**Background**
A purchasing body for municipal lighting depots is tendering for a benchtop screw-driving robot with two work tables. Depots refit LED light bars by hand today; small screws are left loose or overtightened. With sales to other electronics assemblers we plan 300 machines a year.

**Goals**
- One operator loads one table while work on the other is fastened.
- Three light bars per load, each 283.6 mm long and 25.8 mm wide with 4 mm corner radii.
- Screws anywhere in a field of 180 x 350 mm over each table, at heights differing by up to 60 mm.
- M2 x 4 cross-recess screws with 4 mm heads, supplied loose, tightened to 0.18 N m. Larger screws, up to 0.5 N m, after changing the parts that touch the screw.
- At least 8 M2 screws a minute.
- Position repeatable to 0.05 mm.
- 8 kg on each table; travel at 500 mm/s in both horizontal directions. The head can later carry 1 kg of further tooling.
- A dropped screw must not end up in the guides or drives beside the work.

**Constraints**
- Bench space, with everything that moves: 1,000 mm wide, 900 mm deep, 800 mm high. Mass up to 90 kg.
- Indoor workshop; mains 110 or 220 V through an IEC C14 inlet, 360 W; dry air at 0.5 MPa through a 6 mm tube.
- One failed contact must not defeat the emergency stop. The head must not fall when power goes.
- Depots repair the machine themselves: guides, drive parts, bearings and motors must be standard sizes.
- Works cost up to EUR 4,500, for a tender price near EUR 9,000.
- We are a machine builder with milling, turning, sheet-metal work, welding and assembly. Suppliers within reach cast, mould, extrude, coat, and make circuit boards and springs.

**Design reasoning**

**What a small screw asks for**

An M2 screw needs little torque but a steady push, so that the bit stays in its cross. I take 38 N, which a 20 mm cylinder gives at 0.12 MPa (314 mm² x 0.12). If its regulator fails, the full 0.5 MPa gives 157 N. That is the fault load for head, bridge and fixture.

A table moves its 8 kg plus about 3 kg of saddle, plate and fixture: 11 kg. The head weighs about 2 kg, or 3 kg with later tooling.

**Two tables under a fixed bridge**

The work moves front to back and the head moves across. The alternative is a bridge travelling over fixed tables. It needs less depth, but it would move more than 11 kg past the hands of the person loading. Two heads would double the dearest assembly. One head serving two tables suits the cost limit.

The screw presenter is bought and stands between the tables. Half its 120 mm, a 7 mm gap and half a 190 mm fixture put each table 162 mm from the middle. The bit travels 265 mm to each side. That stroke of 530 mm, a 140 mm carriage and two 15 mm buffers fill the 700 mm between the posts.

**Belts for the long axes**

A ball screw for each long axis would be stiffer, but three of them cost too much. X and both tables each have the same belt drive: a 57 mm closed-loop stepper, a 24-tooth pulley of 72 mm a turn and a 15 mm steel-corded belt. At 420 rpm this gives 504 mm/s. One encoder count is 72/4,000 = 0.018 mm.

The motor gives 0.85 N m on an 11.46 mm radius, or 74 N. The belt limits us sooner. The motor shaft bears 75 N, so each run is set to only 35 N. Near the motor, a start away from it can slacken the short run at little more than that. For the tables I therefore program 2.5 m/s², which takes 28 N plus friction and reaches full speed in 50 mm.

Each table runs on two 15 mm miniature rails, 64 mm apart. The tables carry no cables, because home switches and motors stay on the beds.

**A beam loaded from the front**

The bit works 140 mm ahead of the beam's web, so every push twists the beam. An open channel would be cheaper but weak in twist. The beam is a closed box, 64 x 101 mm, with the X motor let into its back. Its second moment is about 1.8 million mm⁴; 100 N in the middle of 700 mm bends it about 0.006 mm. The posts bolt and pin to the outside of the base.

**A head that stays up**

A belt that broke would let the head drop, so Z has a 12 x 20 ball screw. At 0.3 N m and 90% efficiency it gives 85 N, against a head of 30 N or a push of 38 N. A 0.4 N m power-off brake on the screw holds 2π x 0.4/0.02 = 126 N. The motor is folded back behind the housing and drives by a short belt, which saves height.

**Holding a screw as short as its head**

Blowing screws through a tube would be faster, but one about as long as its head is wide can turn over on the way. The head instead sucks each screw from the presenter. A sprung sleeve centres it with the bit in its cross, lands on the work and slides back up to 4 mm. Suction draws the sleeve in with 1.9 N, so its spring holds it out with 3 N.

A brushless gear motor rated 0.6 N m turns the bit. The last two turns run at 60 rpm, so that the rotor's momentum adds little torque. Sleeve, bush and nozzle are a set for one screw size.

**Keeping dropped screws out**

A bellows would wear and take up travel. Each Y axis has a fixed, closed cover, and the saddle reaches round under its skirts. The side openings face outward above an 11 mm lip, so a rolling screw stays on the deck.

**Sections, plate and sheet**

At 300 a year, eight extruded sections repay their dies: side profile, cross member, Y bed and cover, post, beam and its cover, and Z housing. A welded frame would need stress relief and large machining set-ups. Y bed and beam carry 0.4 mm of stock at the rail seats, the Z housing 1.2 mm; the seats are then milled. The stock is 6063, which extrudes well into hollow shapes.

Saddles, carriage, slider and cylinder bracket are milled from 6061 plate; casting tools would not pay for so many small pieces. Panels are laser-cut steel. The fixtures are phenolic laminate, which is kind to finished light bars. The turned nozzle parts are stainless, with a bronze bush for the sliding sleeve.

**Stopping and wiring**

A 350 W supply at 36 V feeds the motors and a 75 W one at 24 V the controls. The stop button has two contacts. One drops two relays in series that cut motor power; the other removes the enable signal from all five drives. The brake and the valves still hang on the first contact alone; if it sticks, the brake stays released and the head can sink. A relay with force-guided contacts on the controller, held by the second contact, must therefore go into their 24 V too; it is not in the model yet. It has to switch 11 W, or 0.46 A: 6 W for the brake and 2.5 W for each valve.

Leads climb inside the right post. Those for the head, with three air tubes, run through a drag chain on the beam.

**Building it and getting inside**

The base frame is bolted up first. The electrical plate is equipped on the bench and slides in from the front, followed by the console and side sheets. Each Y axis, the bridge, the Z axis and the head is a bench-built unit; the Y axes get their end blocks, covers and tables in place. Dowels locate all but the Z axis, which hangs on four countersunk screws. Leads are plugged in through the open middle of the deck; then two lids slide in from behind and the presenter goes on top.

For service, the presenter and lids come off without touching an axis, and the controller's plugs lie below. With the console removed, the unplugged plate draws out to the front.

**Check against the brief**

- Loading during work: met, each table has its own drive.
- Three bars a load: met, with three nests of 284 x 26 mm on each fixture for bars of 283.6 x 25.8 mm.
- Field: met, with 206 x 400 mm of travel; low down, the presenter's case takes about 5 mm of the width. Heights: met for steps that stand clear of the head, with 100 mm of lift and 96 mm between fixture and Z housing; missed for tall steps right beside a low screw, where the nozzle begins 21 mm above the sleeve's tip, or 17 mm with the sleeve pushed right in. I ask the buyer how near tall steps stand to low screws; close ones need a longer, slimmer nozzle set and a longer bit.
- Screws: the M2 set is designed, and the rated 0.6 N m covers 0.5. Missed so far for larger screws: their sets are still to be drawn, each with its own recess, passage and bit, and a rail and disc for the presenter. Torque accuracy, and the presenter's sorting of loose M2 x 4 screws, are to be tested.
- Rate: ten turns take 3.2 s, cross travel 1.3 s, and lifts and settling about 1.5 s. That is 6 s, or 10 a minute; to be tested.
- Repeatability: to be tested; the count of 0.018 mm leaves room.
- Payload and speed: 504 mm/s at the motor, at limited acceleration; to be tested at 8 kg. The extra 1 kg on the head is met by Z's 85 N.
- Dropped screws: missed; one that bounces sideways could still enter, as the side openings are 10 mm high. Brush strips must close them; their drag on the tables is to be measured, as the belt leaves only about 7 N for all friction; anything above that must come off the acceleration.
- Space: met without guards. Width is 855 mm from chain loop to pressure gauge. Depth is 804 mm, because fixtures pass 124 mm beyond the base at the rear. Height is about 660 mm over the leads.
- Mass: estimated at 80 kg without guards, which leaves 10 kg for them; to be weighed. Input of 360 W: to be measured. Mains and air connections: met, with a C14 inlet, supplies for 110 and 220 V and an elbow for 6 mm tube.
- Emergency stop: met in the circuit for the motors, as either contact alone stops all five drives; missed for the brake and the feed's valve, which a stuck first contact leaves switched on. The relay described above must cut them; the brake then holds 126 N against the head's 30 N. To be tested with each contact bridged in turn. Head held when power goes: met, 126 N against 30 N; missed for the spindle if the air fails too, as it can still sink 30 mm on its cylinder. A spring must carry its weight; what that takes from the push has to be worked out.
- Standard sizes: met for guides, belts, bearings and the 57 and 42 mm motors; missed for the spindle's 24 mm gear motor, which has no standard frame. The ball screw's ends and the nozzle set are ours. I ask the buyer whether spare gear motors and ball screws with finished ends, stocked by us, will do.
- Cost: not costed; all parts and hours must be priced against the EUR 4,500 before release. One head, belts, steppers and extrusions serve it.

Weak spots remain. Nothing guards the moving tables, and fixtures pass the presenter with only 7 mm to spare. The machine must get fixed screens round each table and an interlocked door that stops the table and keeps the head off it; they add cost and have to fit into the 145 mm of width and 96 mm of depth still free. The model that follows has none of the changes I still ask for here, and no machine goes out before the guards, the brake's relay, the brush strips, the spindle's spring, and the relief valve and stronger motor bearings named below are in it. Each site still needs its own risk assessment. With a failed feed regulator, 157 N exceeds Z's rated 85 N, though not its 170 N at rest; a relief valve after that regulator must keep the push below 85 N. A fixture's rear end overhangs its table by 135 mm; a 38 N push on the last screw bends it about 0.1 mm, taking 7 GPa for the laminate. A short table move toward the motor, started close to it, puts nearly 100 N on a shaft that bears 75 N. That is too much: it needs an outer bearing, or a motor whose shaft bears 105 N (70 N of belt tension and 35 N of drive); the life of its bearings is then to be tested.

design.py (build123d, millimetres) builds the pieces and their assembly, and ends with product, the parts list, where each made piece names the folder of its shop programs. Part 1 of 5:

FILE: design.py
"""Twin-table screw-driving robot: a fixed bridge with an X-Z head over two Y tables, and a screw presenter."""

import math

from build123d import *


LEFT, RIGHT, FRONT, BACK, DOWN, UP = (-1, 0, 0), (1, 0, 0), (0, -1, 0), (0, 1, 0), (0, 0, -1), (0, 0, 1)
SIDES = (-1, 1)

# Metric screws: pitch, tap drill, clearance hole, counterbore, head of a cap screw, keys
PITCH = {2: 0.4, 3: 0.5, 4: 0.7, 5: 0.8, 6: 1, 8: 1.25}
CORE = {3: 2.5, 4: 3.3, 5: 4.2, 6: 5, 8: 6.8}
CLEAR = {2: 2.4, 3: 3.4, 4: 4.5, 5: 5.5, 6: 6.6, 8: 9}
SEAT = {3: 6, 4: 7.5, 5: 9.5, 6: 11}
CAP_HEAD = {2: 3.8, 3: 5.5, 4: 7, 5: 8.5, 6: 10}
CAP_KEY = {2: 1.5, 3: 2.5, 4: 3, 5: 4, 6: 5}
LOW_KEY = {3: 2, 4: 2.5}
SINK = 2.24  # head of a countersunk screw over its thread, ISO 10642
CLINCH = {3: (4.2, 6.3, 1.5), 4: (5.4, 7.9, 2)}  # self-clinching nuts: hole, body, height
STANDOFF_HOLE, STUD_HOLE, BUSH_HOLE = 4.2, 4, 10
LEAD_IN = 0.5
PIN_D, DOWEL_L, PIN_TIGHT, PIN_FREE = 5, 16, 0.02, 0.03  # m6 dowels: so tight in one piece, so free in the other
RAIL_STOCK = 0.4  # extrusions are so much thicker at rail seats and shoulders, which are milled
EDGE_R = 0.5  # on the long edges of the beam and its cover
DRILL_POINT = 0.3  # height of a drill's point over its diameter
REAM_UP_TO = 12  # larger seats are bored

# Base; y runs back from the console's lip
WIDTH, DEPTH, DECK_Z, FLOOR_Z = 700, 680, 125, 23
PLATE_T, SHEET_T, THIN_T = 3, 2, 1
LIP_Z, SLOPE_Y, FRAME_FRONT = 40, 78, 95
FRAME_BACK, FRAME_Z = DEPTH - SHEET_T, FLOOR_Z + SHEET_T
FRAME_L, FRAME_H = FRAME_BACK - FRAME_FRONT, DECK_Z - FRAME_Z
PROFILE_W = 24
INNER_X = WIDTH / 2 - PLATE_T  # inside of the side sheets
PROFILE_X = INNER_X - PROFILE_W / 2
MEMBER_L, MEMBER_W, MEMBER_H, MEMBER_PORT = 2 * (INNER_X - PROFILE_W), 20, 40, 10
MEMBER_Z = DECK_Z - PLATE_T - MEMBER_H / 2
END_MEMBER_Y = (FRAME_FRONT + MEMBER_W / 2, FRAME_BACK - MEMBER_W / 2)
MID_MEMBER_Y, FLOOR_MEMBER_Y = (290, 470), (170, 540)
FLOOR_MEMBER_Z = FRAME_Z + MEMBER_W / 2
BOLT_ROWS = (FLOOR_MEMBER_Z, MEMBER_Z - MEMBER_PORT)  # heights of the side profile's webs
MEMBER_BOLTS = [(y, MEMBER_Z + s * MEMBER_PORT) for y in END_MEMBER_Y + MID_MEMBER_Y for s in SIDES] + [(y + s * MEMBER_PORT, FLOOR_MEMBER_Z) for y in FLOOR_MEMBER_Y for s in SIDES]
SIDE_SCREWS = [(y, z) for y in (140, 360) for z in BOLT_ROWS]
FEET = [(s * PROFILE_X, y) for s in SIDES for y in (120, 620)]
FLOOR_EDGE_Y, FLOOR_MID_X = (280, 440), (-110, 110)
REAR_SCREW_X, CONSOLE_RETURN, CONSOLE_SCREW_Y, CONSOLE_LOW_X = (-270, 0, 270), 22, 14, (-280, -120, 120, 280)
CONSOLE_BAR, CONSOLE_BAR_L, CONSOLE_BAR_SCREWS = 12, 48, (31, 42)
CONSOLE_BAR_AT = (FRAME_FRONT - SHEET_T - CONSOLE_BAR / 2, MEMBER_Z + MEMBER_PORT)  # its screws' heads lie in the cross member's slot
CONSOLE_EARTH, FLOOR_EARTH, DECK_EARTH, LID_EARTH, SIDE_EARTH, REAR_EARTH_X = (200, CONSOLE_SCREW_Y), (150, 125), (142, 220), (85, 245), (60, 50), -192
EARTH_BAR, EARTH_BAR_SCREW_X, EARTH_WAYS = (108, 10, 8), (-48, 48), [7 * k - 38.5 for k in range(12)]  # on the back of the front cross member
LID_SCREW_X = 90
SLOPE = math.degrees(math.atan2(DECK_Z - LIP_Z, SLOPE_Y))
PANEL = Plane(origin=(0, SLOPE_Y / 2, (DECK_Z + LIP_Z) / 2), x_dir=RIGHT, z_dir=(0, -math.sin(math.radians(SLOPE)), math.cos(math.radians(SLOPE))))
STOP_X, START_X, POWER_X = -303, -227, 252
BEZEL, SCREEN, SCREEN_CUT = (170, 110), (115, 87), (128, 92)
SCREEN_STUDS = [(s * 73, t * 34) for s in SIDES for t in SIDES]
INLET_X, FAN_X, REAR_PORT_Z, FAN_HOLES, INLET_HOLES = -262, 0, 54, 20, 20

# Belt drive of X, Y1 and Y2: origin on the idler's axis, y toward the motor, z off the mounting face
PULLEY_R, PULLEY_TEETH, BELT_PITCH, FLANGE_D, FLANGE_T = 11.08, 24, 3, 26, 1.5  # HTD 3M, 72 mm a turn
BELT_T, BELT_W, PULLEY_W, PULLEY_Z = 1.2, 15, 19, 3
BELT_Z = PULLEY_Z + (PULLEY_W - BELT_W) / 2
SHIM_T, JAW_TOP, CEILING = 0.3, 26, 22.8
FORK_W, FORK_EARS, FORK_BODY, FORK_EAR_T = 12, 31, (-27, -14), 5.5
FORK_DRAW, FORK_SLACK = 3, 0.5  # its slots let it move so far from the motor, and toward it
FORK_SLOTS = [(s * 10.5, sum(FORK_BODY) / 2) for s in SIDES]
FORK_SCREWS = [(x, y - (FORK_DRAW - FORK_SLACK) / 2) for x, y in FORK_SLOTS]
TENSION_Z, TENSION_SEAT = 12, 4.2  # at full draw the tension screw's tip stays 1 clear of the belt
SWITCH_Y, SWITCH_SCREWS, SWITCH_BASE = 21, [(s * 3.5, 8) for s in SIDES], 3.5
CLAMP_Y, CLAMP_L, CLAMP_TEETH, CLAMP_Z, CHANNEL = 47, 36, 5, 6, 15.6
CLAMP_SCREWS, FIN_T, FIN_Y = [(2, s * 8) for s in SIDES], 1.5, 18.5
CLAMP_PLATE_Z, CLAMP_PLATE_T, CLAMP_PLATE_SCREWS_Z = (3, 22), 2.5, (9.5, 17)
MOTOR_WALL, MOTOR_PILOT, MOTOR_FLANGE, MOTOR_L, MOTOR_OUTLET = 5, 38.1, 5.5, 76, 30  # NEMA 23
MOTOR_BOLTS = [(s * 47.14 / 2, t * 47.14 / 2) for s in SIDES for t in SIDES]
BUFFER_L = 15  # 8 kg on a table at 500 mm/s squeeze a buffer by 3.7; hard parts first meet after 5

# Linear guides: rail width, height, hole pitch, screw, counterbore depth; block width, height, length, underside, holes, thread depth
HGR15 = dict(w=15, h=15, pitch=60, m=4, seat=5.3, block=(34, 28, 61.4), gap=4.3, holes=(26, 26), thread=5)
MGN15 = dict(w=15, h=10, pitch=40, m=3, seat=4.5, block=(32, 16, 42.1), gap=4, holes=(25, 20), thread=4.5)
MGN12 = dict(w=12, h=8, pitch=25, m=3, seat=4.5, block=(27, 13, 45.4), gap=3, holes=(20, 20), thread=4)
MGN9 = dict(w=9, h=6.5, pitch=20, m=3, seat=3.5, block=(20, 10, 39.9), gap=2, holes=(15, 16), thread=3)

# Y axes; heights from the deck
TABLE_X, Y_TRAVEL, Y_WIDTH, Y_HEIGHT, Y_WALL = 162, 400, 115, 35, 2
BED_T, BED_LIP, SKIRT_Z = MOTOR_WALL, 11, 21
Y_IDLER, Y_MOTOR, Y_RAIL_X, Y_RAIL_Y, Y_RAIL_L = 145.5, 628.5, 32, 400, 500
BED_END_X, BED_MID_X, BED_SLOT = 20, 51.7, 2
LID_W = TABLE_X - Y_WIDTH / 2  # the deck's lids end at the beds' edges
SADDLE_Y, SADDLE_L, SADDLE_W, SADDLE_BLOCK_Y = 199, 88, 140, 22
SADDLE_Z, BRIDGE_Z, WING_Z, TABLE_Z = BED_T + MGN15["block"][1], 32, 12.5, 37
END_BLOCK, BUFFER_AT, SPACER_L = (100, MEMBER_W, BRIDGE_Z - BED_T), (-32, 21), 25
END_SCREWS = [(s * 42.5, 15) for s in SIDES]
COVER_SCREWS = [(s * 53.5, 31) for s in SIDES]
TABLE = (180, 140, 10)
TABLE_SCREWS = [(s * 65, t * 20) for s in SIDES for t in SIDES]
TABLE_PINS = [(x, 0) for x, y in TABLE_SCREWS if y > 0]
FIXTURE, FIXTURE_Y = (190, 335, 12), 37.5
FIXTURE_SCREWS, FIXTURE_DOWELS, FIXTURE_LEAD_IN = [(-38, -1.5), (38, -40)], {5: (38, -1.5), 6: (-38, -40)}, 1  # dowels of two sizes: it goes on one way only
FIXTURE_TOP = DECK_Z + TABLE_Z + TABLE[2] + FIXTURE[2]
NEST_X, NEST_Y, NEST_SCREW_X, NEST_ROWS, NEST_H = (-57, 0, 57), 153.5, 17, (-21, -87), 8

# Bridge
POST_W, POST_D, POST_FRONT, BEAM_TOP, BEAM_BOTTOM = 25, 100, 556, 465, 364
POST_X, POST_Y, POST_BACK, POST_TOP = (WIDTH + POST_W) / 2, POST_FRONT + POST_D / 2, POST_FRONT + POST_D, BEAM_TOP - SHEET_T
POST_BOLTS = [(y, z) for y in (564, 646) for z in BOLT_ROWS]
POST_PINS = [(598, z) for z in BOLT_ROWS]
POST_WALL, DUCT_R, DUCT_Y, DUCT_Z, BEAM_DUCT_Z = 5, 5.5, (605, 638), (45, 83), (366, 390)  # the cables' way up the right post
CAP_SCREWS, CAP_DUCT_R = [(s * 5.5, y) for s in SIDES for y in (563, 652.5)], 3
WEB_Y, BEAM_WALL, BEAM_ROOF = 592, 4, 3
BEAM_BOLTS = [(y, z) for y in (598, 644) for z in (374, 455)]
BEAM_PINS = [(597, 385), (651.5, 374)]
COVER_Z, COVER_T, BEAM_COVER_SCREWS = (377, 452.5), 4, [(s * 369, z) for s in SIDES for z in (393, 437)]
X_TRAVEL, X_RAIL_Z, X_RAIL_L, X_BELT_Z, X_IDLER, X_MOTOR = 530, 386, 660, 419, -306, 312
X_BUFFER = (562, 415)
CARRIAGE_X, CARRIAGE_L, CARRIAGE_T, CARRIAGE_BLOCK_X = -240, WIDTH - X_TRAVEL - 2 * BUFFER_L, 7, 33
X_RANGE = (-X_TRAVEL / 2 - CARRIAGE_X, X_TRAVEL / 2 - CARRIAGE_X)  # the bit passes both tables' 200 mm fields by 3
CARRIAGE_Y = WEB_Y - HGR15["block"][1]
CARRIAGE_SEAT = 5  # counterbores of the screws that go into the HGH15CA blocks' M4 x 5 threads
TONGUE_Z, TONGUE_W, TONGUE_T, HANGER_X = (364.5, 457), 70, 7, 14

# Z axis: origin on the ball screw's axis, true heights
HEAD_X, SCREW_Y, Z_RANGE, SCREW_LEAD = -225, 517, (-35, 65), 20
Z_WIDTH, Z_FRONT, Z_BACK, Z_FLOOR, Z_SIDE = 90, -19, 33, 27, 3
Z_BOTTOM, Z_TOP, Z_CAP_T, Z_COVER_W = 290, 575, 8, 69
Z_CAP_SCREWS, Z_COVER_X = [(s * 37, 30) for s in SIDES], 22
Z_RAIL_X, Z_RAIL_Z, Z_RAIL_L = 26, 440, 150
Z_SEAT_W, Z_SHOULDER = 2 * Z_RAIL_X + MGN12["w"], 1.2  # one milled seat locates both rails and both bearing blocks
SLIDER_Z, SLIDER_H, SLIDER_Y, RIB_X, EAR_Z, EAR_Y = 400, 50, (-15.5, 14), (36, 40.5), (439, 497), (-28, -20)
NUT_D, NUT_L, NUT_FLANGE, NUT_SCREWS = 24, 36, 10, [(s * 13.9, t * 8) for s in SIDES for t in SIDES]
FOOT_BUFFER_L = 20  # longer than the others: the ball nut's flange and screws hang beside it
FOOT_Z, FOOT_BOLT_X, FOOT_BUFFER = (327, SLIDER_Z + Z_RANGE[0] - FOOT_BUFFER_L), 19.5, (27, -6)
CROWN_Z, CROWN_BOLT_X, CROWN_BUFFER = (SLIDER_Z + SLIDER_H + Z_RANGE[1] + BUFFER_L, 552), 27, (20, -6)
BLOCK_W, BLOCK_FRONT, NECK_W, NECK_RELIEF, CROWN_BACK, CROWN_PLATE = Z_SEAT_W - 0.05, -15, 43, 6, 80, 8
BEARING_D, BEARING_W, JOURNAL_D, BRAKE_L, BRAKE_WIRE = 22, 7, 8, 20, (-10, 22)
RETAINER_Z = CROWN_Z[1] + 0.2  # the outer rings stand proud, so that the retainer clamps them
BEARINGS_Z = RETAINER_Z - 2 * BEARING_W
BRAKE_SCREWS = [(13 * math.cos(math.radians(a)), 13 * math.sin(math.radians(a))) for a in (90, 210, 330)]
RETAINER_SCREWS = [(s * 13, t * 9) for s in SIDES for t in SIDES]
Z_MOTOR_Y, Z_MOTOR_PILOT, Z_MOTOR_BOLTS = 57, 22, [(s * 15.5, t * 15.5) for s in SIDES for t in SIDES]  # NEMA 17
Z_PULLEY_Z, Z_PULLEY_W, Z_BELT_W, Z_BELT_SET = 559, 13, 9, 2
Z_FLAG_Z, Z_SWITCH_Z, Z_WIRE_HOLES = 443.5, 511, [(-30, 522)]
FLAG_L, FLAG_FOOT, FLAG_TIP, FLAG_SCREWS = 14, 10.5, 5, [(6, s * 3.5) for s in SIDES]
GUARD_Y, BRACKET_SCREW_X = (Z_MOTOR_Y - 7, Z_MOTOR_Y + 7), 8
CROWN_SCREW_Z = CROWN_Z[1] - CROWN_PLATE / 2

# Head: origin on the bit's axis, true heights
BIT_X, BIT_Y, FEED = CARRIAGE_X, 452, 30
TOOL_PLATE, TOOL_Z = (100, 8, 225), 272
TOOL_FACE = SCREW_Y + EAR_Y[0] - TOOL_PLATE[1] - BIT_Y  # from the bit back to the plate
TOOL_SCREWS = [(s * 45, z) for s in SIDES for z in (444.5, 487)]
TOOL_PINS = [(x, 478) for x, z in TOOL_SCREWS[::2]]
SPARE_TAPS = {4: [(6, 469), (44, 469), (-44, 403), (-44, 350), (-44, 282)], 5: [(11, 457), (39, 457)]}  # for an electric driver's slide
SUNK_TAP = (44, 403)
FOOT_T, SHELF_Z, SHELF_T, BRACKET_SCREWS = 6, 402, 6, [(s * 23, z) for s in SIDES for z in (417, 430)]
CYLINDER_Z, NOSE_D, AIR_PORTS_Z = SHELF_Z + SHELF_T, 22, (416, 523)  # ISO 6432 nose, M22 x 1.5
FEED_RAIL_Z, FEED_RAIL_L, FEED_BLOCK_Z = 347.5, 95, 328
CARRIER_Z, CARRIER_T, ROD_SHELF, LEDGE = (268, 350), 5.5, 4, 1
COUPLER_D, COUPLER_NECK, COUPLER_FLANGE, COUPLER_PLAY = 16, 11, 2, (0.5, 0.1)  # it floats so far sideways and lengthwise
STOP_PIN, STOP_PIN_D = (-18.5, 335.5), 8
HOLDER_Z, HOLDER_W, HOLDER_FOOT = (CARRIER_Z[0], 281), 24, 46
HOLDER_SCREWS = [(s * 18.5, sum(HOLDER_Z) / 2) for s in SIDES]
SPINDLE_D, SPINDLE_L, SPINDLE_BOSS, SHAFT_L = 24, 62, 1.5, 12
SPINDLE_SCREWS = [(10 * math.cos(math.radians(a)), 10 * math.sin(math.radians(a))) for a in (45, 135, 225, 315)]
BIT_BEARING = (7, 9, 14, 5)  # 687: bore, inner ring, outside, width
BIT_BEARING_Z = HOLDER_Z[1] - SPINDLE_BOSS - BIT_BEARING[3]
CHUCK_D, CHUCK_Z, CHUCK_WEB, CHUCK_SCREWS_Z, SHANK_D, CHUCK_PLAY = 9, (261, 279.3), (267, 268.5), (264, 271.5), 4, 0.02
BIT_TIP, BIT_D = 222, 2.5
NOZZLE_Z, NOZZLE_D, NOZZLE_NECK_Z, NOZZLE_FLATS, NOZZLE_LOCK_Z, VACUUM_Z = (241, BIT_BEARING_Z), 16, 264, 14, 271, 257
BUSH_Z, BUSH_D, SLEEVE_D, SLEEVE_TIP = (232.5, 244.5), 7.5, 5.5, 220
SLEEVE_FLOAT, SLEEVE_FLANGE, PASSAGE_D = 4, (6.3, 1), 3.5
SPRING_D, SPRING_WIRE, SPRING_L, SPRING_FREE, SPRING_COILS = 6, 0.5, 9, 13, 5  # 3 N at rest, against 1.9 N of suction
SPRING_Z = BUSH_Z[1] + SLEEVE_FLANGE[1]

# Presenter, drag chain and pneumatics
PRESENTER, PRESENTER_FRONT, PRESENTER_STEP = (120, 183, 135), 437, (71, 62)
RISER, RISER_Y = (134, 200, 12), 533
RISER_SCREWS = [(s * 45, y) for s in SIDES for y in (MID_MEMBER_Y[1], 590)]
PRESENTER_SCREWS, PRESENTER_WIRE_Y = [(s * 63.5, y) for s in SIDES for y in (25, 120)], 646
PRESENTER_SET = 3  # its feet are slotted: it is slid under the nozzle, so far either way
LINK_PITCH, LINK_H, LINK_W, LINK_TURN, CHAIN_X, CHAIN_Y = 33, 25, 40, 30, 300, 620
LOWER_RUN, UPPER_RUN, RESTING_LINKS = 19, 3, 10
CHAIN_Z, CHAIN_FOOT = BEAM_TOP + LINK_H / 2 + 0.2, [(22, s * 9) for s in SIDES]
LINK_HEADINGS = [0] * LOWER_RUN + list(range(LINK_TURN, 180, LINK_TURN)) + [180] * UPPER_RUN
CHAIN_PINS = [(CHAIN_X - LINK_PITCH * sum(math.cos(math.radians(a)) for a in LINK_HEADINGS[:k]), CHAIN_Z + LINK_PITCH * sum(math.sin(math.radians(a)) for a in LINK_HEADINGS[:k])) for k in range(len(LINK_HEADINGS) + 1)]
HANK_X, HANK_W, HANK_H, HANK_Z, TIE_X = (-338, -215), 41, 18, 630, (-298, -272)
TUBE_TIE = Plane(origin=(-145, 536, 640), x_dir=(0, -1, 4), z_dir=(3, -4, -1))
SHELF_TOP = CHAIN_PINS[-1][1] - LINK_H / 2 - 0.2
EJECTOR, EJECTOR_AT, EJECTOR_SCREW_X, FILTER_X, FILTER_H = (60, 20, 20), (34, -4), (-23, 1), 20, 26
CLIP_SCREW_X, HUB_AT = (14, 26), (-22, 570)
HUB_SCREWS = [(HUB_AT[0] + s * 24, HUB_AT[1]) for s in SIDES]
VALVE_Y, VALVE_Z, VALVE_SCREWS_Z, VALVE_PORTS_Z, VALVE_W = 598, (233.5, 331), (11, 27.5), (19.5, 35.5), 18
REGULATOR_AT, REGULATOR_SCREWS = (30, 581, 150), [(y, 132) for y in (564, 598)]
FEED_REGULATOR, FEED_REGULATOR_AT, FEED_REGULATOR_SCREWS = (17, 20, 55), (644, 235), [(6, z) for z in (4, 51)]  # behind the valves

# Electrical plate
TRAY_X, TRAY_Y, TRAY_Z = 305, (150, 555), FRAME_Z + MEMBER_W + SHEET_T
TRAY_SCREWS = [(x, y) for x in (-99, 99) for y in FLOOR_MEMBER_Y]
MOTOR_SUPPLY, MOTOR_SUPPLY_HOLES = (-185, 255), [(s * 75, t * 25) for s in SIDES for t in SIDES]
LOGIC_SUPPLY, LOGIC_SUPPLY_HOLES = (225, 245), [(s * 27.5, 0) for s in SIDES]
DRIVE_AT, DRIVE_HOLES = {"Y1": (-186, 500), "X": (-62, 500), "Z": (62, 500), "Y2": (186, 500)}, [(s * 54, 0) for s in SIDES]
SPINDLE_DRIVE, SPINDLE_DRIVE_HOLES = (170, 375), [(0, s * 39) for s in SIDES]
STRIP_AT, STRIP_HOLES = {"mains": (50, 210), "36 V": (-220, 385)}, [(s * 38, 0) for s in SIDES]
RELAY_AT, RELAY_HOLES = [(-125, 360), (-175, 345)], [(0, s * 19) for s in SIDES]
RESISTOR_AT, RESISTOR_HOLES = (-240, 338), [(s * 9, s * 10) for s in SIDES]
MAINS_RELAY_AT, MAINS_RELAY_HOLES = (105, 295), [(s * 30, 0) for s in SIDES]
EARTH_AT = (125, 205)
BOARD, BOARD_AT, BOARD_T, STANDOFF_L = (160, 100), (0, 375), 1.6, 8
BOARD_HOLES = [(s * 75, t * 45) for s in SIDES for t in SIDES] + [(0, t * 45) for t in SIDES]
BOARD_Z = TRAY_Z - SHEET_T + STANDOFF_L
SOCKETS = {  # the controller's sockets: middle on the board, JST series, ways. A plug fits only the sockets that have its own pin-out.
    "Y1 drive": (-58, 41, "XH", 6), "X drive": (-37, 41, "XH", 6), "fan": (-14, 41, "XH", 2), "presenter": (15, 41, "PH", 4), "Z drive": (37, 41, "XH", 6), "Y2 drive": (58, 41, "XH", 6),
    "spindle drive": (73, 24, "XH", 5), "head": (73, 1, "XH", 7), "valves": (73, -22, "PH", 3), "relay": (-73, 15, "PH", 5), "stop": (-73, -5, "VH", 4), "start": (-73, -22, "PH", 2),
    "Y1 home": (-45, -41, "XH", 3), "screen": (-20, -41, "XH", 4), "Y2 home": (17, -41, "XH", 3), "X home": (34, -41, "XH", 3), "24 V": (58, -41, "VH", 2),
}


# ---------------------------------------------------------------- features

HOLE_TABLE = []  # every hole of the piece being built, for the machinist


def facing(at, way, across=None):
    """A place whose z axis points the given way."""
    return Location(Plane(origin=at, x_dir=across, z_dir=way))


def spun(profile):
    return Solid.revolve(Face(Wire.make_polygon([(r, 0, z) for r, z in profile])), 360, Axis.Z)


def sink_holes(points, way, profile, **sizes):
    """Cuts a hole of this half profile (radius, depth) at each point of a face that looks the given way."""
    with Locations(*[facing(p, way) for p in points]):
        add(spun([(0, 0), *((r, -depth) for r, depth in profile)]), mode=Mode.SUBTRACT)
    HOLE_TABLE.extend(dict(at=tuple(p), way=tuple(way), outer=2 * profile[0][0], **sizes) for p in points)


def drilled(points, way, d, depth):
    sink_holes(points, way, [(d / 2, 0), (d / 2, depth), (0, depth)], kind="drilled", d=d, depth=depth, through=True)


def counterbored(points, way, m, depth, seat):
    r, big = CLEAR[m] / 2, SEAT[m] / 2
    sink_holes(points, way, [(big, 0), (big, seat), (r, seat), (r, depth), (0, depth)], kind="counterbored", d=CLEAR[m], depth=depth, through=True, seat=seat)


def countersunk(points, way, m, depth):
    r, big = CLEAR[m] / 2, SINK * m / 2
    sink_holes(points, way, [(big, 0), (r, big - r), (r, depth), (0, depth)], kind="countersunk", d=CLEAR[m], depth=depth, through=True)


def tapped(points, way, m, thread, through=False):
    """A blind thread is drilled three pitches deeper."""
    depth = thread if through else thread + 3 * PITCH[m]
    bottom = [(0, depth)] if through else [(CORE[m] / 2, thread), (CORE[m] / 2, depth), (0, depth + DRILL_POINT * CORE[m])]
    sink_holes(points, way, [(m / 2, 0), (m / 2, thread), *bottom], kind="tapped", d=CORE[m], depth=depth, through=through, m=m, thread=thread)


def bored(points, way, d, depth, through=False):
    """A reamed or bored seat with a lead-in. A blind reamed one ends in the drill's point."""
    point = 0 if through or d > REAM_UP_TO else DRILL_POINT * d
    sink_holes(points, way, [(d / 2 + LEAD_IN, 0), (d / 2, LEAD_IN), (d / 2, depth), (0, depth + point)], kind="bored", d=d, depth=depth, through=through)


def chamfered(points, way, d, size):
    """A lead-in on a hole that is there already."""
    sink_holes(points, way, [(d / 2 + size, 0), (d / 2 - 0.1, size + 0.1), (0, size + 0.1)], kind="chamfered", d=d, depth=size, through=False)


def block(x, y, z, mode=Mode.ADD):
    """A box between two values on each axis."""
    with Locations((min(x), min(y), min(z))):
        Box(abs(x[1] - x[0]), abs(y[1] - y[0]), abs(z[1] - z[0]), align=Align.MIN, mode=mode)


def span(size, middle=0):
    return (middle - size / 2, middle + size / 2)


def area(u, v, radius=0, mode=Mode.ADD):
    """A rectangle of a sketch between two values on each axis."""
    with Locations((sum(u) / 2, sum(v) / 2)):
        w, h = abs(u[1] - u[0]), abs(v[1] - v[0])
        RectangleRounded(w, h, radius, mode=mode) if radius else Rectangle(w, h, mode=mode)


def discs(points, d, mode=Mode.SUBTRACT):
    with Locations(*points):
        Circle(d / 2, mode=mode)


def corners(sketch, points):
    return [min(sketch.vertices(), key=lambda v: math.dist((v.X, v.Y), p)) for p in points]


def rods(points, way, d, length, mode=Mode.ADD):
    with Locations(*[facing(p, way) for p in points]):
        Cylinder(d / 2, length, align=(Align.CENTER, Align.CENTER, Align.MIN), mode=mode)


def hexagon(at, way, flats, length, mode=Mode.ADD, across=None):
    r = flats / math.sqrt(3)
    outline = Wire.make_polygon([(r * math.cos(k * math.pi / 3), r * math.sin(k * math.pi / 3), 0) for k in range(6)])
    with Locations(facing(at, way, across)):
        add(Solid.extrude(Face(outline), (0, 0, length)), mode=mode)


def level(points, z):
    return [(x, y, z) for x, y in points]


def upright(points, y):
    return [(x, y, z) for x, z in points]


def sideways(points, x):
    return [(x, y, z) for y, z in points]


def shifted(points, du, dv):
    return [(u + du, v + dv) for u, v in points]


def rail_holes(guide, length):
    count = int(length / guide["pitch"] - 0.25) + 1
    return [guide["pitch"] * (k - (count - 1) / 2) for k in range(count)]


def block_holes(guide):
    return [(s * guide["holes"][0] / 2, t * guide["holes"][1] / 2) for s in SIDES for t in SIDES]


def folded(path, t):
    """Section of a folded strip: the path is one face, the metal lies to its left, the inner radius is t."""
    ways = [(Vector(b) - Vector(a)).normalized() for a, b in zip(path, path[1:])]
    normals = [Vector(-w.Y, w.X) for w in ways]
    mitres = [normals[0], *((a + b) / (1 + a.dot(b)) for a, b in zip(normals, normals[1:])), normals[-1]]
    other = [tuple(Vector(p) + m * t)[:2] for p, m in zip(path, mitres)]
    with BuildSketch() as strip:
        Polygon(*path, *other[::-1], align=None)
        for p, q, a, b in zip(path[1:], other[1:], ways, ways[1:]):
            inner, outer = (q, p) if a.cross(b).Z > 0 else (p, q)
            fillet(corners(strip, [outer]), 2 * t)
            fillet(corners(strip, [inner]), t)
    return strip.sketch


# ---------------------------------------------------------------- base

def side_section():
    with BuildSketch() as section:
        area(span(PROFILE_W), (0, FRAME_H), 1)
        for void in ((16, 35), (41, 60), (74, 81)):
            area(span(PROFILE_W / 2), void, 2, Mode.SUBTRACT)
        area(span(14), (FRAME_H - 6, FRAME_H - 2), 0.5, Mode.SUBTRACT)
        area(span(8), (FRAME_H - 3, FRAME_H), mode=Mode.SUBTRACT)
    return section.sketch


SIDE_WINDOW = ([y - FRAME_FRONT for y in DUCT_Y], [z - FRAME_Z for z in DUCT_Z])


def side_profile(side):
    """Origin under the middle of the front end."""
    out, face, own = (side, 0, 0), side * PROFILE_W / 2, (-FRAME_FRONT, -FRAME_Z)
    with BuildPart() as profile:
        extrude(Plane.XZ * side_section(), FRAME_L, dir=BACK)
        if side > 0:
            with BuildSketch(Plane.YZ):
                area(*SIDE_WINDOW, DUCT_R)
            extrude(amount=PROFILE_W, both=True, mode=Mode.SUBTRACT)
        counterbored(sideways(shifted(MEMBER_BOLTS, *own), face), out, 5, PROFILE_W, 5.5)
        tapped(sideways(shifted(POST_BOLTS, *own), face), out, 6, PROFILE_W, True)
        bored(sideways(shifted(POST_PINS, *own), face), out, PIN_D + PIN_FREE, PROFILE_W, True)
        tapped(sideways(shifted(SIDE_SCREWS, *own), face), out, 4, 10)
        tapped([(0, y - FRAME_FRONT, 0) for y in FLOOR_EDGE_Y], DOWN, 4, 10)
        tapped([(0, y - FRAME_FRONT, 0) for x, y in FEET if x > 0], DOWN, 8, 16.5, True)
        tapped([(0, FRAME_L, BOLT_ROWS[0] - FRAME_Z)], BACK, 4, 10)
    return profile.part


def make_left_side_profile():
    return side_profile(-1)


def make_right_side_profile():
    return side_profile(1)


LID_SCREWS = [(s * LID_SCREW_X, y) for s in SIDES for y in MID_MEMBER_Y]


def member_section():
    """20 x 40 with two T-slots in each wide face"""
    with BuildSketch() as section:
        area(span(MEMBER_W), span(MEMBER_H), 1.5)
        for s in SIDES:
            for z in (-MEMBER_PORT, MEMBER_PORT):
                area((s * 4.5, s * 8), span(10, z), 0.5, Mode.SUBTRACT)
                area((s * 7, s * MEMBER_W / 2), span(6, z), mode=Mode.SUBTRACT)
    return section.sketch


def member_bar():
    extrude(Plane.YZ * member_section(), MEMBER_L / 2, both=True)
    for s in SIDES:
        tapped([(s * MEMBER_L / 2, 0, t * MEMBER_PORT) for t in SIDES], (s, 0, 0), 5, 14)


def bed_bolts(x):
    return [(s * TABLE_X + t * x, 0, MEMBER_H / 2) for s in SIDES for t in SIDES]


def bed_seats():
    """Bolts and a dowel for one end of each Y bed."""
    tapped(bed_bolts(BED_END_X), UP, 5, 14)
    bored([(s * TABLE_X, 0, MEMBER_H / 2) for s in SIDES], UP, PIN_D - PIN_TIGHT, 10)


def make_front_cross_member():
    with BuildPart() as member:
        member_bar()
        bed_seats()
        tapped([(x, MEMBER_W / 2, 0) for x in EARTH_BAR_SCREW_X], BACK, 4, 12)
    return member.part


def make_rear_cross_member():
    with BuildPart() as member:
        member_bar()
        bed_seats()
        tapped([(x, MEMBER_W / 2, 0) for x in REAR_SCREW_X], BACK, 4, 10)
    return member.part


def make_middle_cross_member():
    with BuildPart() as member:
        member_bar()
        tapped(bed_bolts(BED_MID_X) + [(x, 0, MEMBER_H / 2) for x, y in RISER_SCREWS + LID_SCREWS if y == MID_MEMBER_Y[1]], UP, 4, 11)
    return member.part


def make_floor_member():
    """It lies flat, its back upward."""
    with BuildPart() as member:
        member_bar()
        tapped([(x, MEMBER_W / 2, 0) for x, y in TRAY_SCREWS if y == FLOOR_MEMBER_Y[0]], BACK, 4, 10)
        tapped([(x, -MEMBER_W / 2, 0) for x in FLOOR_MID_X], FRONT, 4, 10)
    return member.part


def side_sheet(side):
    """Seen from the right."""
    with BuildPart() as sheet:
        with BuildSketch() as outline:
            Polygon((0, FLOOR_Z), (DEPTH, FLOOR_Z), (DEPTH, DECK_Z), (SLOPE_Y, DECK_Z), (0, LIP_Z), align=None)
            fillet(corners(outline, [(SLOPE_Y, DECK_Z), (0, LIP_Z)]), 2 * SHEET_T)
            discs(POST_BOLTS + POST_PINS, CLEAR[6])
            discs([SIDE_EARTH], STUD_HOLE)
            if side > 0:
                area(DUCT_Y, DUCT_Z, DUCT_R, Mode.SUBTRACT)
        extrude(amount=PLATE_T)
        countersunk(level(SIDE_SCREWS + [CONSOLE_BAR_AT], PLATE_T * (side > 0)), (0, 0, side), 4, PLATE_T)
    return sheet.part


def make_left_side_sheet():
    return side_sheet(-1)


def make_right_side_sheet():
    return side_sheet(1)


def console_bar_section():
    with BuildSketch() as section:
        Rectangle(CONSOLE_BAR, CONSOLE_BAR)
    return section.sketch


def make_console_bar():
    """Takes the side sheet's screw, so that the console comes off from outside. Origin on its outer end"""
    with BuildPart() as bar:
        extrude(Plane.YZ * console_bar_section(), CONSOLE_BAR_L, dir=LEFT)
        tapped([(0, 0, 0)], RIGHT, 4, 10)
        tapped([(-x, CONSOLE_BAR / 2, 0) for x in CONSOLE_BAR_SCREWS], BACK, 3, CONSOLE_BAR, True)
    return bar.part


CONSOLE_TOP_SCREWS = [(s * (INNER_X - x), FRAME_FRONT, CONSOLE_BAR_AT[1]) for s in SIDES for x in CONSOLE_BAR_SCREWS]
CONSOLE_FOLD = [(FRAME_FRONT, MEMBER_Z - 6), (FRAME_FRONT, DECK_Z), (SLOPE_Y, DECK_Z), (0, LIP_Z), (0, FRAME_Z), (CONSOLE_RETURN, FRAME_Z)]


def make_console():
    with BuildPart() as console:
        extrude(Plane.YZ * folded(CONSOLE_FOLD, SHEET_T), INNER_X - 0.2, both=True)
        with BuildSketch(PANEL):
            RectangleRounded(*SCREEN_CUT, 2)
            discs(SCREEN_STUDS, CLEAR[3], Mode.ADD)
            discs([(STOP_X, 0), (START_X, 0)], 22.5, Mode.ADD)  # 22 mm buttons, IEC 60947-5-1
            discs([(POWER_X, 0)], 16.3, Mode.ADD)  # 16 mm button
        extrude(amount=-SHEET_T, mode=Mode.SUBTRACT)
        rods(CONSOLE_TOP_SCREWS, FRONT, CLEAR[3], SHEET_T, Mode.SUBTRACT)
        rods(level(CONSOLE_LOW_SCREWS, FRAME_Z), UP, CLINCH[4][0], SHEET_T, Mode.SUBTRACT)
        rods([(*CONSOLE_EARTH, FRAME_Z)], UP, STUD_HOLE, SHEET_T, Mode.SUBTRACT)
    return console.part


FLOOR_SCREWS = [(s * PROFILE_X, y) for s in SIDES for y in FLOOR_EDGE_Y] + [(x, y) for x in FLOOR_MID_X for y in FLOOR_MEMBER_Y]
CONSOLE_LOW_SCREWS = [(x, CONSOLE_SCREW_Y) for x in CONSOLE_LOW_X]


def make_floor():
    with BuildPart() as floor:
        with BuildSketch():
            area(span(2 * INNER_X - 0.4), (1, FRAME_BACK), 2)
            discs(FLOOR_SCREWS + CONSOLE_LOW_SCREWS, CLEAR[4])
            discs(FEET, CLEAR[8])
            discs([FLOOR_EARTH], STUD_HOLE)
            with Locations((0, 115)), GridLocations(14, 0, 16, 1):  # air intake
                SlotOverall(45, 5, rotation=90, mode=Mode.SUBTRACT)
        extrude(amount=SHEET_T)
    return floor.part


REAR_SCREWS = [(x, MEMBER_Z) for x in REAR_SCREW_X] + [(s * PROFILE_X, BOLT_ROWS[0]) for s in SIDES]
FAN_SCREWS = [(FAN_X + s * FAN_HOLES, REAR_PORT_Z + t * FAN_HOLES) for s in SIDES for t in SIDES]
INLET_SCREWS = [(INLET_X + s * INLET_HOLES, REAR_PORT_Z) for s in SIDES]


def make_rear_panel():
    with BuildPart() as panel:
        with BuildSketch():
            area(span(2 * INNER_X - 0.4), (FLOOR_Z, DECK_Z), 1)
            discs(REAR_SCREWS, CLEAR[4])
            discs(FAN_SCREWS + INLET_SCREWS, CLEAR[3])
            discs([(REAR_EARTH_X, REAR_PORT_Z)], STUD_HOLE)
            area(span(28.5, INLET_X), span(32.5, REAR_PORT_Z), 2, Mode.SUBTRACT)  # IEC 60320 C14 inlet
            for k, length in enumerate((26, 38, 44, 46, 44, 38, 26)):  # fan grille
                with Locations((FAN_X + 6 * (k - 3), REAR_PORT_Z)):
                    SlotOverall(length, 4, rotation=90, mode=Mode.SUBTRACT)
        extrude(amount=SHEET_T)
    return panel.part


DECK_Y = (FRAME_FRONT + 0.3, FRAME_BACK)


def motor_window(u, v, way):
    """The opening for a motor, with a notch on the side of its leads"""
    with BuildSketch() as window:
        area(span(60, u), span(60, v), 4)
        with Locations((u + 30 * way[0], v + 30 * way[1])):
            RectangleRounded(*(56 if k else 26 for k in way[:2]), 4)
    return window.sketch


def make_deck_half():
    """The fixed part of the deck, under a Y axis. Origin under the middle seam. Turned over, it is the left half."""
    with BuildPart() as deck:
        with BuildSketch():
            area((LID_W, MEMBER_L / 2 - 0.2), DECK_Y)
            discs([(TABLE_X + s * BED_END_X, y) for s in (*SIDES, 0) for y in END_MEMBER_Y], CLEAR[5])
            discs([(TABLE_X + s * BED_MID_X, y) for s in SIDES for y in MID_MEMBER_Y], CLEAR[4])
            add(motor_window(TABLE_X, Y_MOTOR, FRONT), mode=Mode.SUBTRACT)
            discs([(TABLE_X, Y_IDLER + SWITCH_Y)], BUSH_HOLE)  # cable way
            discs([DECK_EARTH], STUD_HOLE)
        extrude(amount=PLATE_T)
    return deck.part


def make_deck_lid():
    """The two lids over the controller go on last and come off without touching an axis. Origin and turning as for the deck half."""
    with BuildPart() as lid:
        with BuildSketch():
            area((0.2, LID_W - 0.4), DECK_Y)
            discs([(x, y) for x, y in RISER_SCREWS + LID_SCREWS if x > 0 and y in MID_MEMBER_Y], CLEAR[4])
            discs([(0, PRESENTER_WIRE_Y)], BUSH_HOLE)  # cable way
            discs(RISER_SCREWS[-1:], CLINCH[4][0])
            discs([LID_EARTH], STUD_HOLE)
        extrude(amount=PLATE_T)
    return lid.part


TRAY_NUTS = {
    4: [p for at in DRIVE_AT.values() for p in shifted(DRIVE_HOLES, *at)] + shifted(MAINS_RELAY_HOLES, *MAINS_RELAY_AT),
    3: [p for at in STRIP_AT.values() for p in shifted(STRIP_HOLES, *at)] + [p for at in RELAY_AT for p in shifted(RELAY_HOLES, *at)] + shifted(RESISTOR_HOLES, *RESISTOR_AT) + shifted(SPINDLE_DRIVE_HOLES, *SPINDLE_DRIVE),
}


def make_electrical_plate():
    """Its plugs and its four screws are reached under the deck's lids; unplugged, it draws out to the front"""
    with BuildPart() as plate:
        with BuildSketch():
            area(span(2 * TRAY_X), TRAY_Y, 5)
            discs(TRAY_SCREWS + shifted(MOTOR_SUPPLY_HOLES, *MOTOR_SUPPLY), CLEAR[4])
            discs(shifted(LOGIC_SUPPLY_HOLES, *LOGIC_SUPPLY), CLEAR[3])
            discs(shifted(BOARD_HOLES, *BOARD_AT), STANDOFF_HOLE)
            discs([EARTH_AT], STUD_HOLE)
            for m, points in TRAY_NUTS.items():
                discs(points, CLINCH[m][0])
        extrude(amount=SHEET_T)
    return plate.part


def make_controller():
    with BuildPart() as board:
        with BuildSketch():
            Rectangle(*BOARD)
            discs(BOARD_HOLES, 3.2)
        extrude(amount=BOARD_T)
    return board.part


def make_presenter_plate():
    with BuildPart() as plate:
        Box(*RISER, align=(Align.CENTER, Align.CENTER, Align.MIN))
        counterbored(level(shifted(RISER_SCREWS, 0, -RISER_Y), RISER[2]), UP, 4, RISER[2], 5)
        tapped(level(shifted(PRESENTER_SCREWS, 0, PRESENTER_FRONT - RISER_Y), RISER[2]), UP, 3, RISER[2], True)
    return plate.part


# ---------------------------------------------------------------- belt drive, shared by X, Y1 and Y2

def make_idler_fork():
    with BuildPart() as fork:
        with BuildSketch() as plan:
            area(span(FORK_EARS), FORK_BODY, 2)
            area(span(FORK_W), (FORK_BODY[0], 0))
            Circle(FORK_W / 2)
            with Locations(*FORK_SLOTS):
                SlotCenterToCenter(FORK_DRAW + FORK_SLACK, CLEAR[4], rotation=90, mode=Mode.SUBTRACT)
            fillet(corners(plan, [(s * FORK_W / 2, FORK_BODY[1]) for s in SIDES]), 3)
        extrude(amount=FORK_EAR_T)
        with BuildSketch():
            area(span(FORK_W), (FORK_BODY[0], 0))
            Circle(FORK_W / 2)
        extrude(amount=JAW_TOP)
        block(span(FORK_EARS), (FORK_BODY[1], FORK_W), span(PULLEY_W + 2 * SHIM_T, PULLEY_Z + PULLEY_W / 2), Mode.SUBTRACT)
        bored([(0, 0, JAW_TOP)], UP, PIN_D - PIN_TIGHT, JAW_TOP, True)
        tapped([(0, FORK_BODY[0], TENSION_Z)], FRONT, 4, FORK_BODY[1] - FORK_BODY[0], True)
    return fork.part


IDLER_BORE, IDLER_BEARING = 13, (5, 8.5, 16, 5)  # 625: bore, inner ring, outside, width
SPACER = (5.1, 8, PULLEY_W - 2 * IDLER_BEARING[3])


def make_idler_spacer():
    with BuildPart() as spacer:
        with BuildSketch():
            Circle(SPACER[1] / 2)
            Circle(SPACER[0] / 2, mode=Mode.SUBTRACT)
        extrude(amount=SPACER[2])
    return spacer.part


CLAMP_GROOVE = (2, 1.3)  # for the teeth of an HTD 3M belt
CLAMP_GROOVES_Y = [s * (CLAMP_L / 2 - CLAMP_GROOVE[0] - BELT_PITCH * k) for s in SIDES for k in range(CLAMP_TEETH)]
CLAMP_LUG_W, CLAMP_LUG_GAP, BELT_SQUEEZE = 6, 15.6, 0.1  # the plate squeezes the belt's back so far, then seats on a lug at each edge of the belt
CLAMP_LIP_X = 7.5  # the lip that carries the lower lug passes beside the home switch


def make_belt_clamp():
    """The belt's ends are laid into its grooves and squeezed by the clamp plate before the carriage goes on; five teeth bear 185 N. Its fin breaks the home switch's light."""
    bottom, top, seat = CLAMP_PLATE_Z[0] - CLAMP_Z, CEILING - CLAMP_Z, PULLEY_R + BELT_T - BELT_SQUEEZE
    with BuildPart() as clamp:
        with BuildSketch():
            area((-6, PULLEY_R), span(CLAMP_L))
            area(span(FIN_T), (FIN_Y - CLAMP_Y, 0))
        extrude(amount=top)
        block((CLAMP_LIP_X, PULLEY_R), span(CLAMP_L), (bottom, 0))
        for z in zip((bottom, top), span(CLAMP_LUG_GAP, BELT_Z + BELT_W / 2 - CLAMP_Z)):
            block((PULLEY_R, seat), span(CLAMP_LUG_W), z)
        with BuildSketch(Plane.XY.offset(bottom)):
            for y in CLAMP_GROOVES_Y:
                area((PULLEY_R - CLAMP_GROOVE[1], PULLEY_R), span(CLAMP_GROOVE[0], y))
        extrude(amount=top - bottom, mode=Mode.SUBTRACT)
        tapped(level(CLAMP_SCREWS, top), UP, 3, 10)
        tapped([(PULLEY_R, 0, z - CLAMP_Z) for z in CLAMP_PLATE_SCREWS_Z], RIGHT, 3, 9.5)
    return clamp.part


def make_clamp_plate():
    """Its screws pass between the belt's ends."""
    with BuildPart() as plate:
        with BuildSketch():
            area(span(CLAMP_L), CLAMP_PLATE_Z, 1)
        extrude(amount=CLAMP_PLATE_T)
        countersunk([(0, z, CLAMP_PLATE_T) for z in CLAMP_PLATE_SCREWS_Z], UP, 3, CLAMP_PLATE_T)
    return plate.part


def drive_holes(frame, centres):
    """Holes of one belt drive in its mounting wall."""
    at, way = (lambda points: [tuple(frame.from_local_coords(p)) for p in points]), tuple(round(v) for v in frame.z_dir)
    tapped(at(FORK_SCREWS + shifted(MOTOR_BOLTS, 0, centres)), way, 4, MOTOR_WALL, True)
    tapped(at(shifted(SWITCH_SCREWS, 0, SWITCH_Y)), way, 3, MOTOR_WALL, True)
    drilled(at([(0, SWITCH_Y)]), way, 6, MOTOR_WALL)
    bored(at([(0, centres)]), way, MOTOR_PILOT + 0.05, MOTOR_WALL, True)


# ---------------------------------------------------------------- Y axes

SHOULDER_X, SHOULDER_Z = span(2.5, Y_RAIL_X + MGN15["w"] / 2 + 1.25), BED_T + 1.5  # shoulder of the reference rail
Y_SEATS = [span(MGN15["w"], s * Y_RAIL_X) for s in SIDES]


def bed_section(stock=0):
    """Both rail seats and the shoulder are milled in one set-up, from so much stock."""
    with BuildSketch() as section:
        area(span(Y_WIDTH), (0, BED_T))
        for s, seat in zip(SIDES, Y_SEATS):
            area((s * Y_WIDTH / 2, s * (Y_WIDTH / 2 - Y_WALL)), (0, BED_LIP))
            area(seat, (0, BED_T + stock))
        area((SHOULDER_X[0] - stock, SHOULDER_X[1]), (0, SHOULDER_Z))
    return section.sketch


SHOULDER_ENDS = ((0, 26), (FRAME_L - 26, FRAME_L))  # the shoulder is cleared for the end blocks
BED_PIN_SLOT = (span(PIN_D + PIN_FREE), span(PIN_D + PIN_FREE + BED_SLOT, END_MEMBER_Y[1] - FRAME_FRONT))  # a hole and this slot line the bed up

def make_y_bed():
    """Origin under the middle of the front end."""
    with BuildPart() as bed:
        extrude(Plane.XZ * bed_section(), FRAME_L, dir=BACK)
        for ends in SHOULDER_ENDS:
            block((0, END_BLOCK[0] / 2), ends, (BED_T, BED_LIP), Mode.SUBTRACT)
        drive_holes(Plane((0, Y_IDLER - FRAME_FRONT, BED_T)), Y_MOTOR - Y_IDLER)
        tapped([(s * Y_RAIL_X, Y_RAIL_Y - FRAME_FRONT + y, BED_T) for s in SIDES for y in rail_holes(MGN15, Y_RAIL_L)], UP, 3, BED_T, True)
        drilled([(s * BED_END_X, y - FRAME_FRONT, BED_T) for s in SIDES for y in END_MEMBER_Y], UP, CLEAR[5], BED_T)
        drilled([(s * BED_MID_X, y - FRAME_FRONT, BED_T) for s in SIDES for y in MID_MEMBER_Y], UP, CLEAR[4], BED_T)
        bored([(0, END_MEMBER_Y[0] - FRAME_FRONT, BED_T)], UP, PIN_D + PIN_FREE, BED_T, True)
        with BuildSketch(), Locations((0, sum(BED_PIN_SLOT[1]) / 2)):
            SlotCenterToCenter(BED_SLOT, PIN_D + PIN_FREE, rotation=90)
        extrude(amount=BED_T, mode=Mode.SUBTRACT)
    return bed.part


def y_cover_section():
    with BuildSketch() as section:
        area(span(Y_WIDTH), (SKIRT_Z, Y_HEIGHT), 0.8)
        area(span(Y_WIDTH - 2 * Y_WALL), (SKIRT_Z, Y_HEIGHT - Y_WALL), mode=Mode.SUBTRACT)
        for x, z in COVER_SCREWS:  # beads for the end screws
            area(span(6, x), (z - 3, Y_HEIGHT - 1), 0.8)
    return section.sketch


def make_y_cover():
    with BuildPart() as cover:
        extrude(Plane.XZ * y_cover_section(), FRAME_L, dir=BACK)
        tapped(upright(COVER_SCREWS, 0), FRONT, 3, 9)
        tapped(upright(COVER_SCREWS, FRAME_L), BACK, 3, 9)
    return cover.part


def make_y_end_plate():
    with BuildPart() as plate:
        with BuildSketch():
            area(span(Y_WIDTH), (0, Y_HEIGHT), 0.8)
            discs(END_SCREWS, CLEAR[4])
            discs(COVER_SCREWS, CLEAR[3])
        extrude(amount=SHEET_T)
    return plate.part


def make_end_block():
    """Carries the end plate, a buffer and the belt's tension screw"""
    w, t, h = END_BLOCK
    with BuildPart() as end:
        Box(w, t, h, align=(Align.CENTER, Align.CENTER, Align.MIN))
        counterbored([(s * BED_END_X, 0, h) for s in SIDES], UP, 5, h, 6)
        tapped(upright(shifted(END_SCREWS, 0, -BED_T), -t / 2), FRONT, 4, 10)
        counterbored([(0, -t / 2, TENSION_Z)], FRONT, 4, t, TENSION_SEAT)
        tapped(upright([BUFFER_AT], t / 2), BACK, 4, 10)
    return end.part


GROOVE_Z, LEDGE_Z, FORK_ROOM = SKIRT_Z - 2, 27, 4  # room for the cover's skirts and beads, and for the fork
SADDLE_BLOCKS = [(s * Y_RAIL_X, t * SADDLE_BLOCK_Y) for s in SIDES for t in SIDES]
SADDLE_SCREWS = [p for at in SADDLE_BLOCKS for p in shifted(block_holes(MGN15), *at)]


def make_saddle():
    """It reaches out under the cover's skirts and up to the table. Origin on the deck under its middle."""
    roof, clamp_y = BED_T + CEILING, Y_IDLER + CLAMP_Y - SADDLE_Y
    half = [(CHANNEL, roof), (CHANNEL, SADDLE_Z), (48.5, SADDLE_Z), (48.5, WING_Z), (SADDLE_W / 2, WING_Z), (SADDLE_W / 2, TABLE_Z), (60, TABLE_Z),
            (60, GROOVE_Z), (54, GROOVE_Z), (54, LEDGE_Z), (49.5, LEDGE_Z), (49.5, BRIDGE_Z)]
    with BuildPart() as saddle:
        with BuildSketch(Plane.XZ):
            Polygon(*half, *[(-x, z) for x, z in half[::-1]], align=None)
        extrude(amount=SADDLE_L / 2, both=True)
        with BuildSketch():  # room for the idler's fork while the buffer gives
            area(span(FORK_W + 6), span(2 * FORK_ROOM, -SADDLE_L / 2), 3)
        extrude(amount=BRIDGE_Z, mode=Mode.SUBTRACT)
        counterbored(level(SADDLE_SCREWS, BRIDGE_Z), UP, 3, BRIDGE_Z - SADDLE_Z, 4.5)
        countersunk(level(shifted(CLAMP_SCREWS, 0, clamp_y), BRIDGE_Z), UP, 3, BRIDGE_Z - roof)
        bored(level(TABLE_PINS, TABLE_Z), UP, PIN_D - PIN_TIGHT, 12)
        tapped(level(TABLE_SCREWS, TABLE_Z), UP, 5, 14)
    return saddle.part


def make_table():
    with BuildPart() as table:
        Box(*TABLE, align=(Align.CENTER, Align.CENTER, Align.MIN))
        counterbored(level(TABLE_SCREWS, TABLE[2]), UP, 5, TABLE[2], 5.5)
        tapped([(40 * i, 55 * t, TABLE[2]) for i in range(-2, 3) for t in SIDES] + [(40 * i, 18, TABLE[2]) for i in (-1, 0, 1)], UP, 5, TABLE[2], True)  # for other fixtures
        tapped(level(shifted(FIXTURE_SCREWS, 0, FIXTURE_Y), TABLE[2]), UP, 5, TABLE[2], True)
        for d, (x, y) in FIXTURE_DOWELS.items():
            bored([(x, y + FIXTURE_Y, TABLE[2])], UP, d - PIN_TIGHT, TABLE[2], True)
        bored(level(TABLE_PINS, TABLE[2]), UP, PIN_D + PIN_FREE, TABLE[2], True)
        chamfered(level(TABLE_PINS, 0), DOWN, PIN_D, LEAD_IN)
    return table.part


NEST_SCREWS = [(x + s * NEST_SCREW_X, t * NEST_Y) for x in NEST_X for s in SIDES for t in SIDES]


def make_fixture():
    with BuildPart() as fixture:
        with BuildSketch():
            RectangleRounded(*FIXTURE[:2], 10)
        extrude(amount=FIXTURE[2])
        counterbored(level(FIXTURE_SCREWS, FIXTURE[2]), UP, 5, FIXTURE[2], 6)
        for d, (x, y) in FIXTURE_DOWELS.items():
            bored([(x, y, FIXTURE[2])], UP, d + PIN_FREE, FIXTURE[2], True)
            chamfered([(x, y, 0)], DOWN, d, FIXTURE_LEAD_IN)
        tapped(level(NEST_SCREWS + [(x + s * NEST_SCREW_X, y) for x in NEST_X for s in SIDES for y in NEST_ROWS], FIXTURE[2]), UP, 5, FIXTURE[2], True)
    return fixture.part


def make_locating_block():
    """Its two fingers point to +y and take the end of a workpiece between them."""
    with BuildPart() as nest:
        with BuildSketch():
            area(span(48), (-7.5, 21.5), 2)
            area(span(26), (11.5, 30), 3, Mode.SUBTRACT)
        extrude(amount=NEST_H)
        counterbored([(s * NEST_SCREW_X, 0, NEST_H) for s in SIDES], UP, 5, NEST_H, 4.5)
    return nest.part


# ---------------------------------------------------------------- bridge

def post_section():
    with BuildSketch() as section:
        area(span(POST_W), span(POST_D), 1)
        for void in ((571, 591), DUCT_Y):
            area(span(POST_W - 2 * POST_WALL), [y - POST_Y for y in void], 2, Mode.SUBTRACT)
    return section.sketch


VALVE_WIRE = (631, 372)
POST_WINDOWS = [((DUCT_Y[0] + 2 - POST_Y, DUCT_Y[1] - 2 - POST_Y), z) for z in (DUCT_Z, BEAM_DUCT_Z)]


def post(side):
    """Origin on the bench under its middle."""
    out, inward, face = (side, 0, 0), (-side, 0, 0), side * POST_W / 2
    own = lambda points, x: sideways(shifted(points, -POST_Y, 0), x)
    with BuildPart() as leg:
        extrude(Plane.XY.offset(FLOOR_Z) * post_section(), POST_TOP - FLOOR_Z)
        counterbored(own(POST_BOLTS + BEAM_BOLTS, face), out, 6, POST_W, 6.5)
        bored(own(POST_PINS, face), out, PIN_D - PIN_TIGHT, POST_W, True)
        bored(own(BEAM_PINS, -face), inward, PIN_D + PIN_FREE, 12)
        tapped(own([X_BUFFER], -face), inward, 4, 10)
        tapped([(x - side * POST_X, -POST_D / 2, z) for x, z in BEAM_COVER_SCREWS if x * side > 0], FRONT, 3, 9)
        tapped(level(shifted(CAP_SCREWS, 0, -POST_Y), POST_TOP), UP, 3, 7.5)
        if side < 0:
            counterbored(own([(WEB_Y - TENSION_Z, X_BELT_Z)], face), out, 4, POST_W, POST_W - POST_WALL)  # the belt's tension screw
        else:
            with BuildSketch(Plane.YZ):
                for window in POST_WINDOWS:
                    area(*window, DUCT_R)
            extrude(amount=-POST_W, mode=Mode.SUBTRACT)
            tapped(own([(VALVE_Y, z + dz) for z in VALVE_Z for dz in VALVE_SCREWS_Z] + shifted(FEED_REGULATOR_SCREWS, *FEED_REGULATOR_AT), face), out, 3, 9)
            tapped(own(REGULATOR_SCREWS, face), out, 4, 10)
            drilled(own([VALVE_WIRE], face), out, BUSH_HOLE, POST_WALL)
    return leg.part


def make_left_post():
    return post(-1)


def make_right_post():
    return post(1)


def post_cap(open_duct):
    with BuildPart() as cap:
        with BuildSketch():
            area(span(POST_W), span(POST_D), 1)
            discs(shifted(CAP_SCREWS, 0, -POST_Y), CLEAR[3])
            if open_duct:
                area(span(POST_W - 2 * POST_WALL), [y - POST_Y for y in DUCT_Y], CAP_DUCT_R, Mode.SUBTRACT)
        extrude(amount=SHEET_T)
    return cap.part


def make_left_post_cap():
    return post_cap(False)


def make_right_post_cap():
    return post_cap(True)


X_SEAT, X_SHOULDER = span(HGR15["w"], X_RAIL_Z - BEAM_BOTTOM), 2


def beam_section(stock=0):
    """A closed box behind the web; the top flange roofs the drive. The rail's seat and shoulder are milled from so much stock. Origin at the foot of the web's face."""
    depth, height = POST_BACK - WEB_Y, BEAM_TOP - BEAM_BOTTOM
    roof, flange = POST_FRONT + 1 - WEB_Y, CARRIAGE_Y + 4 - WEB_Y
    with BuildSketch() as section:
        area((0, depth), (0, height))
        area((MOTOR_WALL, depth - BEAM_WALL), (BEAM_WALL, height - BEAM_WALL), mode=Mode.SUBTRACT)
        area((roof, 1), (height - BEAM_ROOF, height))
        area((flange, 1), (0, BEAM_WALL))
        for y, z in shifted(BEAM_BOLTS, -WEB_Y, -BEAM_BOTTOM):  # beads for the end bolts
            area((y - 6, y + 6 if y < depth / 2 else depth), (0, z + 6) if z < height / 2 else (z - 6, height))
        area((0, 2 * MOTOR_WALL), (BEAM_WALL, X_RAIL_Z + 4 - BEAM_BOTTOM))  # thicker behind the rail
        area((-X_SHOULDER, 0), (BEAM_WALL, X_SEAT[0] + stock))  # the rail's shoulder
        area((-stock, MOTOR_WALL), X_SEAT)
        fillet(corners(section, [(depth, 0), (depth, height), (roof, height), (roof, height - BEAM_ROOF), (flange, 0), (flange, BEAM_WALL)]), EDGE_R)
    return section.sketch


def beam_window():
    return motor_window(X_MOTOR, X_BELT_Z - BEAM_BOTTOM, LEFT)
